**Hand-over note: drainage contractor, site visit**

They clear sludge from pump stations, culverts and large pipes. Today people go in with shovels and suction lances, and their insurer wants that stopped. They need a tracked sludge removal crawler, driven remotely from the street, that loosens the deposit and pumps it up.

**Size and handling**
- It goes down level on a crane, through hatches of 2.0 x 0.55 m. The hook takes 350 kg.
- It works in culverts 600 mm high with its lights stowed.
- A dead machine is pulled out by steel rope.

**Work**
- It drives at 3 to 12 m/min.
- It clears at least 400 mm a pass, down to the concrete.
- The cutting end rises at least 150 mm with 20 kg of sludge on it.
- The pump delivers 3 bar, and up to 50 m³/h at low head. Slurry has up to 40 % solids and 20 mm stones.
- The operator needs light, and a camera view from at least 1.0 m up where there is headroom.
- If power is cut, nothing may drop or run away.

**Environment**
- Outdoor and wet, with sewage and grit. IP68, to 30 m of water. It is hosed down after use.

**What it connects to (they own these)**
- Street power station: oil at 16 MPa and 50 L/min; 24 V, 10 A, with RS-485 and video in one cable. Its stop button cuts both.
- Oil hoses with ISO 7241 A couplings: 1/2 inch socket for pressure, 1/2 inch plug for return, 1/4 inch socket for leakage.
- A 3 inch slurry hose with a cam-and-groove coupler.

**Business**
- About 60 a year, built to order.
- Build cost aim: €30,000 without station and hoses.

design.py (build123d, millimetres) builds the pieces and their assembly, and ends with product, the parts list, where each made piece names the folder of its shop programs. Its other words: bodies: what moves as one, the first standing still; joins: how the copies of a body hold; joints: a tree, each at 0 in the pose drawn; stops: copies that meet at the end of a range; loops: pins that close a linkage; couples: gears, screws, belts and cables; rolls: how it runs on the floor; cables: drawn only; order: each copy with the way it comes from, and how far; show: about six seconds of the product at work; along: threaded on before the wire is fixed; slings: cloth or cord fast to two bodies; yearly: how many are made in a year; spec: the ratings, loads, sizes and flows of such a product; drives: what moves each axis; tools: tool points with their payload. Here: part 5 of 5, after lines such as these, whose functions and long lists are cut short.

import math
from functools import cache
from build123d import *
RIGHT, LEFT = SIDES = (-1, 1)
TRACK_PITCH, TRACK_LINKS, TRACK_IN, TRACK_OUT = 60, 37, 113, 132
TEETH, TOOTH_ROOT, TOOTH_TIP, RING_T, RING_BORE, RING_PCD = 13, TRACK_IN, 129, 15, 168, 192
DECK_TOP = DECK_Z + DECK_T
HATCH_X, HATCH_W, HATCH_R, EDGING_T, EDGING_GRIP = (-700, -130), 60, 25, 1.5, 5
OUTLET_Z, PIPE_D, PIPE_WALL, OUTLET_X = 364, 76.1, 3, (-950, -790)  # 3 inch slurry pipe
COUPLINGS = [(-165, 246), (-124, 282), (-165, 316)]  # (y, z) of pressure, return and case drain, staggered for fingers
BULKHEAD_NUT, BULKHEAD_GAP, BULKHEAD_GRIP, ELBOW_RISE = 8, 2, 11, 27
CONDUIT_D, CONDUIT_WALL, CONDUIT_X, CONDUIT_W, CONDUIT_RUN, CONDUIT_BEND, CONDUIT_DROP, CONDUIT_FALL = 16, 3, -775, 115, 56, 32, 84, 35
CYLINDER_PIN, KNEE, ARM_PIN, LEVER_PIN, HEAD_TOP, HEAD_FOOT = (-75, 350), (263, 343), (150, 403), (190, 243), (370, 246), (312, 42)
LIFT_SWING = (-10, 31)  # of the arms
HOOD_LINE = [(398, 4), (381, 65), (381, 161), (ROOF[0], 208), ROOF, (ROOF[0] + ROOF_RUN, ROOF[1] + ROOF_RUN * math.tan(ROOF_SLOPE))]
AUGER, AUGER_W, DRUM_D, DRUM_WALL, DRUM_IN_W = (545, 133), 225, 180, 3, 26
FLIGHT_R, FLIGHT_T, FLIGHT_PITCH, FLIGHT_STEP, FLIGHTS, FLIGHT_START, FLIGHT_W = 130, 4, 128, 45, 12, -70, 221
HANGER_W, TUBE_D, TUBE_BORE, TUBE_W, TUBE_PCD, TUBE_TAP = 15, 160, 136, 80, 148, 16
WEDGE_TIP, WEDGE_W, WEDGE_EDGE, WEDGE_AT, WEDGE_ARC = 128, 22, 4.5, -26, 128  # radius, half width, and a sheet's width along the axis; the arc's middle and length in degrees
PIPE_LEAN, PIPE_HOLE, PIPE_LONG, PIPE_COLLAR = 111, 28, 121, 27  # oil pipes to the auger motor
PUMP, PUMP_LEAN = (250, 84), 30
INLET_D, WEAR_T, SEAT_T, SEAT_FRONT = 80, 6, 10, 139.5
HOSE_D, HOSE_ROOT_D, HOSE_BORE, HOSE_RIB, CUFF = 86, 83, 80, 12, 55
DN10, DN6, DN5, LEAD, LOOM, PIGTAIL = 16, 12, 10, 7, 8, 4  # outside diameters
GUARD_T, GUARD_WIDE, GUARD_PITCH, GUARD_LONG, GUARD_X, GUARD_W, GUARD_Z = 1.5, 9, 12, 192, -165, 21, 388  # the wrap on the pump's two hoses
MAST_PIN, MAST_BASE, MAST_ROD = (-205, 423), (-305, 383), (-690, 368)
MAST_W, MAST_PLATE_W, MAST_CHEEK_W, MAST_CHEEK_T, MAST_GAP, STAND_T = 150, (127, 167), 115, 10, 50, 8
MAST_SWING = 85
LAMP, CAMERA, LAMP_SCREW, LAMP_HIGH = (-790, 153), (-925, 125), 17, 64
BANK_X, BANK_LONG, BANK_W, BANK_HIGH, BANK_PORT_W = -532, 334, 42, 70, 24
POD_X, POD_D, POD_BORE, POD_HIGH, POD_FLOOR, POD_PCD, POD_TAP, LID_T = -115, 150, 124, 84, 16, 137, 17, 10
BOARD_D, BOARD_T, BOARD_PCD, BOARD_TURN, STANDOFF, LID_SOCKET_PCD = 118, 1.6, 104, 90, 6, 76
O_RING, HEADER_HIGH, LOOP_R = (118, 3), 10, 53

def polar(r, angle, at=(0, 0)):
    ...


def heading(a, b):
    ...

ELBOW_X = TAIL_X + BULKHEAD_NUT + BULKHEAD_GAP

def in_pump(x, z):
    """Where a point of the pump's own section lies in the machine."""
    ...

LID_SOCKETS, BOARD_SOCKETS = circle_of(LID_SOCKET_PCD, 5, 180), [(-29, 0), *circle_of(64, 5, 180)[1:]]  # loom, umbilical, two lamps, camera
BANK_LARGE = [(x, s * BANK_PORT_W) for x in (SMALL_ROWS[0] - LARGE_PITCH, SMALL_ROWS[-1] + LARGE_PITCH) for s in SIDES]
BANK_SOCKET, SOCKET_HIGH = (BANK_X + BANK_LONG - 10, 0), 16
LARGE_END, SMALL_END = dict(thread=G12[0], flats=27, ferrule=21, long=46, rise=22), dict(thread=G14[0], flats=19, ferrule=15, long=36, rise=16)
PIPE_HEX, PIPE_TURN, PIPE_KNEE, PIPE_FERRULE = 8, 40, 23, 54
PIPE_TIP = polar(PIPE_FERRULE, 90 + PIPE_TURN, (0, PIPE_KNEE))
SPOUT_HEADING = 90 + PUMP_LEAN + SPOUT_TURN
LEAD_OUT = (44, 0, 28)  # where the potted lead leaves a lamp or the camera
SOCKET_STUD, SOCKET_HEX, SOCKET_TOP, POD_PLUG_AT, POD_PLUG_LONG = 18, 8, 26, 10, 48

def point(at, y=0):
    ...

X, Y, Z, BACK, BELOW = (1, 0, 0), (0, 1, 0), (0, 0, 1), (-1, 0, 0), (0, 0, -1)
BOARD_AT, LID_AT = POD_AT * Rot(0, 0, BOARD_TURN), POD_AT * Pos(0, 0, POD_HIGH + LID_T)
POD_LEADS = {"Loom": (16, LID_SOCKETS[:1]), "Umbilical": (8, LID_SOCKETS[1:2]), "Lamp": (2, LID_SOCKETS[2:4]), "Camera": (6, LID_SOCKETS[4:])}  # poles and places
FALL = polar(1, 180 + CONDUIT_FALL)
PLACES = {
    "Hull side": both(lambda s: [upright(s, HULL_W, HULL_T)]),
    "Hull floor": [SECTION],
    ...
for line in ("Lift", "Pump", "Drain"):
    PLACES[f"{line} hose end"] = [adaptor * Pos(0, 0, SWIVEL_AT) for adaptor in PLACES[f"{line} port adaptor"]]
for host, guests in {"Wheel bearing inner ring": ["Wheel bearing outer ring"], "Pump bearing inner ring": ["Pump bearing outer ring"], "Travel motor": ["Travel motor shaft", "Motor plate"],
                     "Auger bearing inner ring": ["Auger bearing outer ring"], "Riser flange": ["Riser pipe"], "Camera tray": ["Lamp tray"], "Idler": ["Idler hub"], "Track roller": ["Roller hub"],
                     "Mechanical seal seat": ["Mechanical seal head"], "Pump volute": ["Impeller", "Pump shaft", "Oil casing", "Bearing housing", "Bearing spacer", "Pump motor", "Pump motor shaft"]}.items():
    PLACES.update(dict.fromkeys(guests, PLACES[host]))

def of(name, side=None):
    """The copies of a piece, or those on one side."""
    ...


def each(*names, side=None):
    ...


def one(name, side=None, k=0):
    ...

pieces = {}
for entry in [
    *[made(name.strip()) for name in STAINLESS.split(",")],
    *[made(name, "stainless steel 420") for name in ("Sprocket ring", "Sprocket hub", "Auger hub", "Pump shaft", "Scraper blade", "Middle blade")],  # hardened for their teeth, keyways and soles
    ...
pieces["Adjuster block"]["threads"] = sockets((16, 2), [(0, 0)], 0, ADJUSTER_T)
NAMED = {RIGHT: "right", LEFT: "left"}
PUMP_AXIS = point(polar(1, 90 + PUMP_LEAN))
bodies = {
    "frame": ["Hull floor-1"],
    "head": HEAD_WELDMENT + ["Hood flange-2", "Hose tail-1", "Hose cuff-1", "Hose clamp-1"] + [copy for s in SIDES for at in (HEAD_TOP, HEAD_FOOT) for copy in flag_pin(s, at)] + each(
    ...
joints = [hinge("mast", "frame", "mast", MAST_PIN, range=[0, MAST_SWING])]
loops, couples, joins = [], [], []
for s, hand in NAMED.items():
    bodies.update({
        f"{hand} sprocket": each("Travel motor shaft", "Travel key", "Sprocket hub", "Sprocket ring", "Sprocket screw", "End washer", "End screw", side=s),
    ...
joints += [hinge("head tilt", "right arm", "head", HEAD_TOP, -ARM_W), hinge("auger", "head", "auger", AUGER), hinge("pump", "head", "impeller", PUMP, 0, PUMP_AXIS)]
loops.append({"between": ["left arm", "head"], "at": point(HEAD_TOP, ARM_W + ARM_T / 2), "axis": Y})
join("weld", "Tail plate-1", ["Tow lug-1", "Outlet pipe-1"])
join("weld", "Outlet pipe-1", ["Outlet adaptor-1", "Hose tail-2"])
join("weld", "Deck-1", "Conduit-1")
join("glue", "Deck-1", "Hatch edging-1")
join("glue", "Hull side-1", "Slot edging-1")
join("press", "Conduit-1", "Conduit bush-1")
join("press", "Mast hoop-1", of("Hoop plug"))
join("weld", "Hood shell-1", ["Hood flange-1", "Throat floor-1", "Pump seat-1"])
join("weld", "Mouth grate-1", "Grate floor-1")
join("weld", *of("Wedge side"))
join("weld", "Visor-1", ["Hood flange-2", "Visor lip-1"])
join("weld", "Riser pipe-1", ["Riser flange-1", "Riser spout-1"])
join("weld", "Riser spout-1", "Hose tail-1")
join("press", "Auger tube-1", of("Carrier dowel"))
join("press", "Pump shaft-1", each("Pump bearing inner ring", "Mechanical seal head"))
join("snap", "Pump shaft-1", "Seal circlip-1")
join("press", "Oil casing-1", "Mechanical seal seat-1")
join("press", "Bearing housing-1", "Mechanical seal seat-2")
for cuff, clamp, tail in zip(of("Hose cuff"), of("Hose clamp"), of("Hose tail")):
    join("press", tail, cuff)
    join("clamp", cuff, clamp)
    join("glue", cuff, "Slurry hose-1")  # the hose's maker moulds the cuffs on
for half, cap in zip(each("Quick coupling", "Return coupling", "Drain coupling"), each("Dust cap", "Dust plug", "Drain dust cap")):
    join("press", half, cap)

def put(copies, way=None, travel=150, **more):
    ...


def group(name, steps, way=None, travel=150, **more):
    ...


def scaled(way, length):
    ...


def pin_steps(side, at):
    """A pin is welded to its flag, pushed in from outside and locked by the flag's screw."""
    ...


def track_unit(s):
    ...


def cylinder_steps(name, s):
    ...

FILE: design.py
def lift_gear(s):
    hand, out, inside = NAMED[s], (0, s, 0), (0, -s, 0)
    lever_bushes, arm_bushes = of("Lever bush", s), of("Arm bush", s)
    return [
        *group(f"{hand} tower", [put(one("Tower foot", s)), put(one("Inner cheek", s), inside, 30), put(one("Outer cheek", s), out, 30), put(one("Cheek rib", s), out, 30)], Z, 300),
        put(each("Tower screw", "Tower washer", side=s), Z, 200), put(of("Tower nut", s), Z, 200),
        *group(f"{hand} lever", [put(one("Lever hub", s)), put(one("Crank plate", s, 1), inside, 60), put(one("Crank plate", s), inside, 30), put(one("Lever limb", s), out, 50), put(one("Foot hub", s), out, 50),
                                 put(one("Lever limb", s, 1), out, 30), put(one("Limb rib", s), out, 30), put(lever_bushes[0], inside, 30), put(lever_bushes[1:], out, 40)], X, 200),
        put(one("Lever pin", s), out, 200), put(one("Lever pin circlip", s), path=[scaled(inside, 12), [250, 0, 0]]),
        *group(f"{hand} lift cylinder", [*cylinder_steps("Lift", s), put(each("Lift port adaptor", "Lift hose elbow", side=s), Z, 60)], Z, 200),
        put(one("Pin sleeve", s), Z, 200), *pin_steps(s, CYLINDER_PIN), *pin_steps(s, KNEE), put(one("Lift hose end", s), Z, 60),
        *group(f"{hand} arm", [put(one("Pivot hub", s)), put(one("Lift arm", s), out, 70), put(arm_bushes[0], inside, 30), put(arm_bushes[1:], out, 70)], Z, 320), *pin_steps(s, ARM_PIN)]


def carrier_steps(s, travel):
    """Carrier, bearing, seals and hub are one cartridge, which slides on to the motor's shaft."""
    out, inside = (0, s, 0), (0, -s, 0)
    steps = [put(one("Bearing carrier", s)), put(each("Auger bearing inner ring", "Auger bearing outer ring", side=s), out, 80), put(one("Carrier circlip", s), out, 40),
             *[put(seal, out, 30) for seal in of("Auger seal", s)], put(one("Auger hub", s), out, 90), put(one("Hub circlip", s), inside, 30), put(one("Carrier O-ring", s), inside, 20),
             put(one("Grease nipple", s), scaled(UP_PIPE, -1), 30)]
    return group(f"{NAMED[s]} carrier", steps, out, travel)


def auger_side(s):
    hand, out = NAMED[s], (0, s, 0)
    ports, plugs = ([put(copy, scaled(UP_PIPE, end), 50) for copy, end in zip(of(name, s), SIDES)] for name in ("Drum port", "Drum plug"))
    drum = [put(one("Auger drum", s)), put(one("Drum disc", s), out, 100), put(one("Drum ring", s), (0, -s, 0), 30), *ports]
    drum += [put(segment, point(polar(1, FLIGHT_START + (k + 0.5) * FLIGHT_STEP)), 120) for k, segment in enumerate(of("Flight segment", s))]
    return [put(of("Carrier screw", s), out, 160), *group(f"{hand} hub plug", [put(one("Hub plug", s)), put(one("Hub plug O-ring", s), (0, -s, 0), 20)], out, 100),
            put(one("Auger hub screw", s), out, 140), *group(f"{hand} drum", drum + plugs, out, 240), put(of("Disc screw", s), out, 120)]


def plug_in(lead):
    """A lead's plug goes down through the hatch, and forward under the deck to its socket on the pod."""
    return [put(plug, path=[[0, 0, 65], [HATCH_X[1] - HATCH_W - POD_X - x, -y, 0], [0, 0, 250]]) for plug, (x, y) in zip(of(f"{lead} pod plug"), POD_LEADS[lead][1])]


def mast_side(s):
    out = (0, s, 0)
    return [put(one("Mast plate", s), out, 60), put(each("Mast hub", "Mast strap", side=s), out, 70), put(one("Mast plate", s, 1), out, 30)]


RIGHTWARD, UP_PUMP, DOWN_PUMP, UP_PIPE = (0, -1, 0), PUMP_AXIS, scaled(PUMP_AXIS, -1), point(polar(1, PIPE_LEAN))
BLADE_WAY = point(polar(1, heading(*HOOD_LINE[:2]) - 90))
SPOUT_WAY, COUPLED = point(polar(1, SPOUT_HEADING)), each("Quick coupling", "Return coupling", "Drain coupling")
POD_SOCKETS = each(*(f"{lead} pod socket" for lead in POD_LEADS))
hull = [put("Hull floor-1")]
for s, hand in NAMED.items():
    hull += group(f"{hand} hull side", [put(one("Hull side", s)), put(of("Frame nut", s), (0, -s, 0), 30)], (0, s, 0), 120)
hull += [put(of("Deck block"), Z, 260),
         *group("tail", [put("Tail plate-1"), put("Outlet pipe-1", X, 80), put("Outlet adaptor-1", BACK, 40), put("Hose tail-2", X, 40), put("Tow lug-1", BACK, 120)], BACK, 150)]
supply = [put("Slot edging-1", Z, 90), put(COUPLED, BACK, 140), put(each("Bulkhead nut", "Drain nut"), X, 30), put("Bulkhead elbow-1", path=[[14, 0, 0], [0, -30, 0]]),
          put("Bulkhead elbow-2", turn={"at": [ELBOW_X, *COUPLINGS[1]], "axis": X, "angle": 90}, path=[[14, 0, 0], [0, 0, 220]]), put("Drain elbow-1", path=[[14, 0, 0], [0, 0, 220]]),
          put(each("Dust cap", "Dust plug", "Drain dust cap"), BACK, 100)]
pod = [put("Electronics pod-1"), put(of("Board standoff"), Z, 90), put("Valve driver board-1", Z, 90), put(of("Board screw"), Z, 90),
       *group("pod lid", [put("Pod lid-1"), put("Lid O-ring-1", BELOW, 20), put(POD_SOCKETS, Z, 30)], Z, 60), put(of("Lid screw"), Z, 60),
       put("Belly plate-1", BELOW, 20), put(of("Pod screw"), BELOW, 30)]
deck = [put("Deck-1"), put(each("Mast stand", "Tower stud", "Conduit"), Z, 150), put("Side rail-1", RIGHTWARD, 80), put("Side rail-2", Y, 80),
        put("Hatch edging-1", in_place="wound")]  # the trim is pressed on by hand, round the hatch
# The umbilical's lead is bought with both plugs moulded on. It is pressed into the conduit's slot, and neither plug passes a bore.
umbilical = [put("Umbilical plug-1", point(FALL), 200), put("Conduit bush-1", path=[[0, 14, 0], [0, 0, 150]]), *plug_in("Umbilical")]
hood = [put("Hood shell-1"), put(each("Hood rib", "Arm lug", "Foot lug"), BACK, 260), put("Hood flange-1", X, 40),
        *group("throat", [put("Throat floor-1"), put("Throat side-1", RIGHTWARD, 30), put("Throat side-2", Y, 30), put("Pump seat-1", UP_PUMP, 150)], BACK, 260),
        *group("auger support", [put("Auger tube-1"), put("Auger hanger-1", RIGHTWARD, 110), put("Auger hanger-2", Y, 110),
                                   *[put(sheet, point(polar(1, WEDGE_AT)), 120) for sheet in of("Wedge side")]], X, 260),
        put("Carrier dowel-1", RIGHTWARD, 160), put("Carrier dowel-2", Y, 160)]
auger_motor = [put(each("Auger motor", "Auger motor shaft")), put(of("Auger key"), X, 80), *carrier_steps(RIGHT, 100),
               *[put(bolt, path=[[0, 31, 0], point(polar(90 * way, PIPE_LEAN + 90))]) for bolt, way in zip(of("Auger motor bolt"), (-1, 1))]]
visor = [put("Visor-1"), put("Hood flange-2", BACK, 30), put("Visor lip-1", X, 60), put(of("Visor rib"), Z, 100)]
pump_shaft = [put("Pump shaft-1"), put(["Pump bearing inner ring-1", "Pump bearing outer ring-1"], DOWN_PUMP, 100), put("Bearing spacer-1", UP_PUMP, 60),
              put(["Pump bearing inner ring-2", "Pump bearing outer ring-2"], UP_PUMP, 60)]
oil_casing = [put("Oil casing-1"), put("Casing O-ring-1", DOWN_PUMP, 20)]
pump = [put("Bearing housing-1"), *group("pump shaft", pump_shaft, UP_PUMP, 160), put("Casing O-ring-2", DOWN_PUMP, 80), put("Housing O-ring-1", UP_PUMP, 30),
        put(["Mechanical seal seat-2", "Mechanical seal head-2"], DOWN_PUMP, 100), put("Seal circlip-1", DOWN_PUMP, 80), *group("oil casing", oil_casing, DOWN_PUMP, 80),
        put(["Mechanical seal seat-1", "Mechanical seal head-1"], DOWN_PUMP, 80), put("Oil plug-1", RIGHTWARD, 30),
        put("Impeller shim-1", DOWN_PUMP, 40), put("Impeller key-1", point(polar(1, PUMP_LEAN)), 100),
        put("Pump volute-1", DOWN_PUMP, 140), put(of("Housing screw"), UP_PUMP, 140), put("Impeller-1", DOWN_PUMP, 160), put("Hub washer-1", DOWN_PUMP, 120), put("Impeller screw-1", DOWN_PUMP, 120),
        put(each("Pump motor", "Pump motor shaft"), UP_PUMP, 120), put(of("Pump motor screw"), UP_PUMP, 140), put(each("Pump port adaptor", "Drain port adaptor"), UP_PUMP, 60)]
riser = [put("Riser flange-1"), put("Riser pipe-1", UP_PUMP, 80), put("Riser spout-1", UP_PUMP, 80), put("Hose tail-1", SPOUT_WAY, 40)]
grate = [put("Grate floor-1"), put("Grate cheek-1", RIGHTWARD, 30), put("Grate cheek-2", Y, 30), put("Mouth grate-1", X, 80), put("Grate ear-1", RIGHTWARD, 30), put("Grate ear-2", Y, 30)]
head = [*hood, *group("grate", grate, point(polar(-1, heading(*HOOD_LINE[:2]))), 220), put(of("Grate screw"), X, 360), put(of("Grate nut"), path=[[-16, 0, 0], [0, 0, -130]]),
        put(of("Scraper blade"), path=[scaled(BLADE_WAY, 20), [0, 0, -90]]), put(of("Blade screw"), BLADE_WAY, 360), put(of("Blade nut"), path=[scaled(BLADE_WAY, -16), [0, 0, -60]]),
        put("Middle blade-1", path=[[20, 0, 0], [0, 0, -90]]), put(of("Middle blade screw"), scaled(BLADE_WAY, -1), 90),
        *group("auger motor", auger_motor, RIGHTWARD, 400), *carrier_steps(LEFT, 160), put(of("Auger oil pipe"), UP_PIPE, 200), put("Auger hose end-1", UP_PIPE, 60), put("Auger hose end-2", UP_PIPE, 80),
        *auger_side(RIGHT), *auger_side(LEFT), *group("visor", visor, X, 200), put(of("Visor bolt"), X, 200), put(of("Visor nut"), path=[[-18, 0, 0], [0, 0, 80]]),
        put("Wear plate-1", UP_PUMP, 400), *group("pump", pump, UP_PUMP, 400), put(of("Volute screw"), UP_PUMP, 400),
        *group("riser", riser, path=[scaled(UP_PUMP, 10), [0, 0, 240]]), put(of("Riser screw"), UP_PUMP, 400)]
mast = [put("Mast hoop-1"), *mast_side(RIGHT), *mast_side(LEFT), put(each("Camera tray", "Lamp tray"), BELOW, 30), put(of("Hoop plug"), path=[[20, 0, 0], [0, 0, 60]])]
for s, hand in NAMED.items():
    mast += [put(one("Mast bush", s), path=[[0, -s * 30, 0], [0, 0, 60]]), put(one("Mast bush", s, 1), (0, s, 0), 40)]
mast += [put(["Lamp-1", "Lamp window-1"], BACK, 240), put(["Lamp-2", "Lamp window-2"], BACK, 130), put(each("Camera", "Camera dome"), Z, 130), put(of("Tray screw"), BELOW, 30),
         put(of("Mast buffer"), BELOW, 30), put(of("Buffer screw"), Z, 130)]
for s, hand in NAMED.items():
    mast += group(f"{hand} mast cylinder", [*cylinder_steps("Mast", s), put(of("Mast hose elbow", s), BELOW, 60)], path=[[60, 0, -4], [0, 0, -120]]) + pin_steps(s, MAST_ROD)
    mast += group(f"{hand} mast cheek", [put(one("Mast cheek", s)), put(of("Mast stud", s), (0, s, 0), 80)], path=[[0, -s * 70, 0], [0, 0, 200]])
    mast += [put(one("Tie plate", s), (0, s, 0), 40), put(of("Stud washer", s), (0, s, 0), 40), put(of("Stud screw", s), (0, s, 0), 40)]

order = [*hull, *track_unit(RIGHT), *track_unit(LEFT),
         *group("valve bank", [put("Valve bank-1"), put(each("Large hose end", "Small hose end"), Z, 40)], Z, 400), put(of("Bank screw"), BELOW, 90),
         *group("pod", pod, BELOW, 150), put(of("Belly screw"), BELOW, 60), put(of("Loom pod plug"), Z, 160), *supply,
         *group("deck", deck, path=[[0, 0, 1], [1000, 0, 0]]), put(of("Deck screw"), Z, 150), *umbilical,
         *group("mast", mast, Z, 260), put(of("Mast cheek screw", RIGHT), RIGHTWARD, 130), put(of("Mast cheek screw", LEFT), Y, 130), *plug_in("Lamp"), *plug_in("Camera"),
         *lift_gear(RIGHT), *lift_gear(LEFT), *group("head", head, X, 450)]
for s, hand in NAMED.items():
    order += pin_steps(s, HEAD_TOP) + pin_steps(s, HEAD_FOOT)
order += [put(each("Pump hose end", "Drain hose end"), UP_PUMP, 200)]
for cuff, clamp, way in zip(of("Hose cuff"), of("Hose clamp"), (SPOUT_WAY, X)):
    order += [put(cuff, way, CUFF + 5), put(clamp, way, CUFF + 5)]
order += [put(of("Hose guard"), in_place="wound")]
order += [put("Slurry hose-1", in_place="threaded")]  # it is bent by hand and pushed on with its cuffs
for s, hand in NAMED.items():
    out = (0, s, 0)
    cover = [put(one("Track cover", s)), put(one("Eye bracket", s), (0, -s, 0), 30), put(one("Lifting eye", s), out, 30), put(of("Eye screw", s)[:3], out, 50)]
    order += [*group(f"{hand} cover", cover, out, 80), put(each("Cover screw", "Bracket screw", side=s), out, 60), put(one("Lifting eye", s, 1), out, 30), put(of("Eye screw", s)[3:], out, 60)]

# Hoses and cables
BEND = 3.6  # radius of a laid bend, in diameters

TIPS = {
    **dict.fromkeys(("Large hose end", "Pump hose end"), ((0, 0, LARGE_END["long"]), Z)),
    **dict.fromkeys(("Small hose end", "Lift hose end", "Drain hose end"), ((0, 0, SMALL_END["long"]), Z)),
    **dict.fromkeys(("Lift hose elbow", "Mast hose elbow"), ((SMALL_END["long"] * 0.9, 0, SMALL_END["rise"]), X)),
    **dict.fromkeys(("Lamp", "Camera"), (LEAD_OUT, X)),
    **{f"{lead} pod plug": ((0, 0, POD_PLUG_LONG), Z) for lead in POD_LEADS},
    "Motor elbow": ((LARGE_END["long"] * 0.9, 0, LARGE_END["rise"]), X),
    "Bulkhead elbow": ((LARGE_END["long"], 0, ELBOW_RISE), X),
    "Drain elbow": ((SMALL_END["long"], 0, ELBOW_RISE), X),
    "Auger hose end": (point(PIPE_TIP), point(polar(1, 90 + PIPE_TURN))),
    "Valve bank": ((*BANK_SOCKET, BANK_HIGH + SOCKET_HIGH), Z),
    "Conduit": ((CONDUIT_RUN + CONDUIT_BEND, CONDUIT_BEND + CONDUIT_DROP + 2, 0), (0, -1, 0)),
}


def leave(name, k, straight):
    """The tip of a fitting, and the corner that lies so far ahead of it."""
    tip, way = (Vector(*v) for v in TIPS[name])
    return [tuple((PLACES[name][k] * Pos(p)).position) for p in (tip, tip + way * straight)]


def enter(name, k, straight):
    return leave(name, k, straight)[::-1]


def cable(d, *legs, bend=None):
    """Each leg is a body and the corners of the way that the cable takes on it."""
    through, bend = [], bend or BEND * d
    for body, *corners in legs:
        corners = [Vector(p) for p in corners]
        ways = [(b - a).normalized() for a, b in zip(corners, corners[1:])]
        stops = [(corners[0], ways[0])]
        for corner, u, v in zip(corners[1:], ways, ways[1:]):
            half = math.radians(u.get_angle(v)) / 2
            run, bulge = bend * math.tan(half), bend * (1 / math.cos(half) - 1)
            stops += [(corner - u * run, u), (corner + (v - u).normalized() * bulge, (u + v).normalized()), (corner + v * run, v)]
        stops.append((corners[-1], ways[-1]))
        through += [[body, [round(c, 1) for c in at], [round(c, 3) for c in way]] for at, way in stops]
    return {"d": d, "finish": "black rubber", "through": through}


def pigtail(socket, header):
    """From a socket in the lid, three quarters of the way round the pod, to its plug on the board: 250 long, so that the lid stands 190 off the rim while it is plugged in."""
    top, low = (LID_AT * Pos(*socket, -SOCKET_STUD)).position, (PLACES["Valve driver board"][0] * Pos(*header, BOARD_T + HEADER_HIGH)).position
    bend, steps = 3 * PIGTAIL, 5
    high, deep = top.Z - bend - 0.5, low.Z + bend + 0.5
    loop = [(*polar(LOOP_R, heading((0, 0), socket) - 35 - (290 - BOARD_TURN) * k / steps, (POD_X, 0)), high + (deep - high) * k / steps) for k in range(steps + 1)]
    return cable(PIGTAIL, ("frame", tuple(top), (top.X, top.Y, high), *loop, (low.X, low.Y, deep), tuple(low)), bend=bend)


# Supplies, all from the station at the surface, whose stop buttons drop the oil pump's contactor and the 24 V:
#   oil, 16 MPa, 50 L/min: pressure plug and return socket -> DN10 -> the valve bank's inlet section; the small plug, which has no valve to shut it, drains the pump motor's case
#   24 V DC, 10 A, with RS-485 and video pairs: umbilical -> conduit -> its socket on the pod -> J1 of the valve driver board, fuse F1
#   5 V, 0.1 A: regulator U1 on the board, for the controller and the RS-485 transceiver
# Loads:
#   at full speed and with their leakage, travel motors 3.4 L/min each, auger motor 8.9 and pump motor 33.3: 49 in all; a pair of cylinders takes 2.4 from the tracks' share
#   each has one spool and one pair of hoses; the two cylinders of a pair share their spool. The pump's 18 N m take 14 MPa, which leaves 2 for tether, valves and hoses
#   port reliefs: lift 8 MPa on the rod side (4 kN a cylinder), mast 4 MPa (3.2 kN); all four motors are rated for the full 16 MPa
#   the lift has no float, as drag would draw the head under. At work the head hangs on the oil that a seat valve shuts in the rod sides, with its blades just on the floor:
#   that holds 1170 N m at the arms, against 300 from head and sludge and 730 from the 2240 N of drag at which the tracks slip
#   the piston sides are open to the return: the head sinks by its weight until the blades touch, and cannot jack the crawler up on to the flights
#   twelve spool coils, 24 V 0.6 A, six at a time at most: resettable fuses F2 and F3 -> J2 -> loom -> protected low-side switches Q1 to Q12, pulsed to set the flow, with flyback diodes;
#   with no current a spool shuts and holds its load
#   two lamps, 24 V 0.85 A each: resettable fuses F4 and F5 -> J3, J4 -> protected switches Q13 and Q14
#   camera, 24 V 0.25 A and video: resettable fuse F6 -> J5
# The hoses to the head and to the mast's cylinders slide over the hatch's edging, and their bows pay out what the range takes.
# The leads to the lamps and the camera pass over the mast's pivot, and slacken as it rises.
cables = [
    cable(DN10, ("frame", *leave("Bulkhead elbow", 0, 70), (-700, -60, 250), (BANK_LARGE[0][0], -BANK_PORT_W, 246), leave("Large hose end", 0, 1)[0])),
    cable(DN10, ("frame", *leave("Bulkhead elbow", 1, 130), (-700, 58, 250), (BANK_LARGE[0][0], BANK_PORT_W, 246), leave("Large hose end", 1, 1)[0])),
    cable(DN5, ("frame", *leave("Drain elbow", 0, 129), (-780, 0, DECK_TOP + 8), (-225, 0, DECK_TOP + 10), (-165, 0, 425), (-100, 0, 385)), ("head", *enter("Drain hose end", 0, 10))),
    cable(DN6, ("frame", *leave("Motor elbow", 0, 45), (-648, -20, 275), *enter("Small hose end", 0, 101))),
    cable(DN6, ("frame", *leave("Motor elbow", 1, 48), (-566, 6, 180), (-556, 4, 275), *enter("Small hose end", 1, 101))),
    cable(DN6, ("frame", *leave("Motor elbow", 3, 48), (-712, -6, 235), (-640, -4, 292), *enter("Small hose end", 2, 118))),
    cable(DN6, ("frame", *leave("Motor elbow", 2, 46), (-548, 24, 127), (-585, 18, 292), *enter("Small hose end", 3, 118))),
    cable(LOOM, ("frame", *leave("Loom pod plug", 0, 28), *enter("Valve bank", 0, 91)), bend=27),
    cable(LEAD, ("frame", *leave("Conduit", 0, CONDUIT_BEND + CONDUIT_DROP + 2), (CONDUIT_X, -48, DECK_TOP + CONDUIT_D / 2), (-680, -48, DECK_TOP + 8), (-620, -52, 275), (-200, -66, 270), *enter("Umbilical pod plug", 0, 40)),
          bend=CONDUIT_BEND),
    cable(LEAD, ("frame", *leave("Camera pod plug", 0, 35), (-168, 36, 275), (-168, 34, 350), (-150, -142, 338), (-150, -142, 385)),
          ("mast", (-205, -142, 450), (-232, -142, 450), (-270, -142, 421), (-560, -142, 421), (-620, -134, 402), (-660, -116, 398), (-830, -110, 372), *enter("Camera", 0, 20))),
    *[pigtail(*ends) for ends in zip(LID_SOCKETS, BOARD_SOCKETS)],
]
for s, hand in NAMED.items():
    k = s > 0
    cables += [
        cable(DN10, ("frame", leave("Large hose end", 2 + k, 1)[0], (BANK_LARGE[2][0], s * GUARD_W, GUARD_Z), (GUARD_X + GUARD_LONG / 2, s * GUARD_W, GUARD_Z)),
              ("frame", *[(GUARD_X + GUARD_LONG - x, s * GUARD_W, GUARD_Z) for x in (GUARD_PITCH, 0)]), ("head", *enter("Pump hose end", k, 6))),
        cable(DN6, ("frame", *leave("Small hose end", 12 + k, 200), (-200, s * 42, 380), (-130, s * 44, 388), (20, s * 47, 372), (70, s * 47, 352)),
              ("head", (160, s * 49, 326), (215, s * 50, 340 + 3 * s), (300, s * 40, 390 + 8 * s), *enter("Auger hose end", k, 80))),
        cable(DN5, ("frame", *leave("Small hose end", 8 + k, 236), (-190, s * 56, 432)), (f"{hand} lift barrel", (-85, s * 80, 462), *enter("Lift hose end", k, 38))),
        cable(DN5, ("frame", *leave("Small hose end", 10 + k, 218), (-190, s * 62, 404)), (f"{hand} lift barrel", (-50, s * 67, 398), *enter("Lift hose elbow", k, 60))),
        cable(DN5, ("frame", *leave("Small hose end", 4 + k, 160), (-450, s * 42, 332)), (f"{hand} mast barrel", (-480, s * 58, 331), (-520, s * 86, 329), *enter("Mast hose elbow", 2 * k, 140))),
        cable(DN5, ("frame", *leave("Small hose end", 6 + k, 186), (-430, s * 44, 360)), (f"{hand} mast barrel", (-540, s * 70, 345), (-690, s * 78, 320), (-690, s * MAST_W, 315), (-615, s * MAST_W, 316), leave("Mast hose elbow", 1 + 2 * k, 1)[0])),
        cable(LEAD, ("frame", *leave("Lamp pod plug", k, 40), (-150, s * 44, 280), (-150, s * 48, 335), (-122, s * 156, 326), (-124, s * 156, 380)),
              ("mast", (-205, s * 156, 450), (-232, s * 156, 450), (-270, s * 156, 421), (-690, s * 156, 421), (-722, s * LAMP[1], 385), leave("Lamp", k, 1)[0])),
    ]


def driven(mm):
    """Both sprockets turn as far as it takes to lay down so much track."""
    return {"roll": mm, **{f"{hand} track": round(360 * mm / (TEETH * TRACK_PITCH), 1) for hand in NAMED.values()}}


product = {
    "name": "Tracked sludge removal crawler",
    "yearly": 60,
    "pieces": pieces,
    "bodies": bodies,
    "joins": joins,
    "joints": joints,
    "loops": loops,
    "couples": couples,
    "stops": [{"joint": "mast", "at": 0, "between": ["Mast buffer-1", "Deck-1"]}],  # the other ends of the ranges are the cylinders' stroke ends
    "slings": [["Slurry hose-1", "frame", "head"]],  # a hose that is clamped to both and bends between them
    "rolls": {"along": X, "wheels": []},
    "drives": [
        *[{"joint": f"{hand} track", "by": each("Travel motor", "Travel motor shaft", side=s), "rated": 300, "peak": 400, "speed": 92} for s, hand in NAMED.items()],
        # Both cylinders of a pair drive, and the torques are theirs together, at the port reliefs and the shortest lever arm; one is named
        {"joint": "head lift", "by": each("Lift cylinder", "Lift cylinder rod", side=RIGHT), "rated": 900, "peak": 1000, "speed": 10},
        {"joint": "mast", "by": each("Mast cylinder", "Mast cylinder rod", side=RIGHT), "rated": 185, "peak": 205, "speed": 17},
        {"joint": "auger", "by": each("Auger motor", "Auger motor shaft"), "rated": 300, "peak": 360, "speed": 300},
        {"joint": "pump", "by": each("Pump motor", "Pump motor shaft"), "rated": 18, "peak": 20, "speed": 20400},
    ],
    "tools": [{"on": "Auger tube-1", "at": point(polar(TUBE_D / 2, 0, AUGER)), "payload_kg": 20}],
    "cables": cables,
    "order": order,
    "show": [
        {"move": {"mast": MAST_SWING, "head lift": LIFT_SWING[1]}, "seconds": 1.5},
        {"light": True, "seconds": 0.3},
        {"move": {"head lift": 0, "auger": 360, "pump": 1440}, "seconds": 1.2},
        {"move": {**driven(500), "auger": 1440, "pump": 5760}, "seconds": 2.5, "steady": True},
        {"move": {**driven(300), "head lift": 15}, "seconds": 1},
    ],
    "spec": {"grams": 250000, "size": [1700, None, None], "volts": 24, "ip": 68, "depth_m": 30, "use": "outdoor, wet",
             "flows": [{"of": "water", "bar": 3, "in": point(in_pump(0, -WEAR_T / 2)), "out": [OUTLET_X[0] - 40, 0, OUTLET_Z], "bore": 20}]},  # the water carries up to 40 % of solids
}
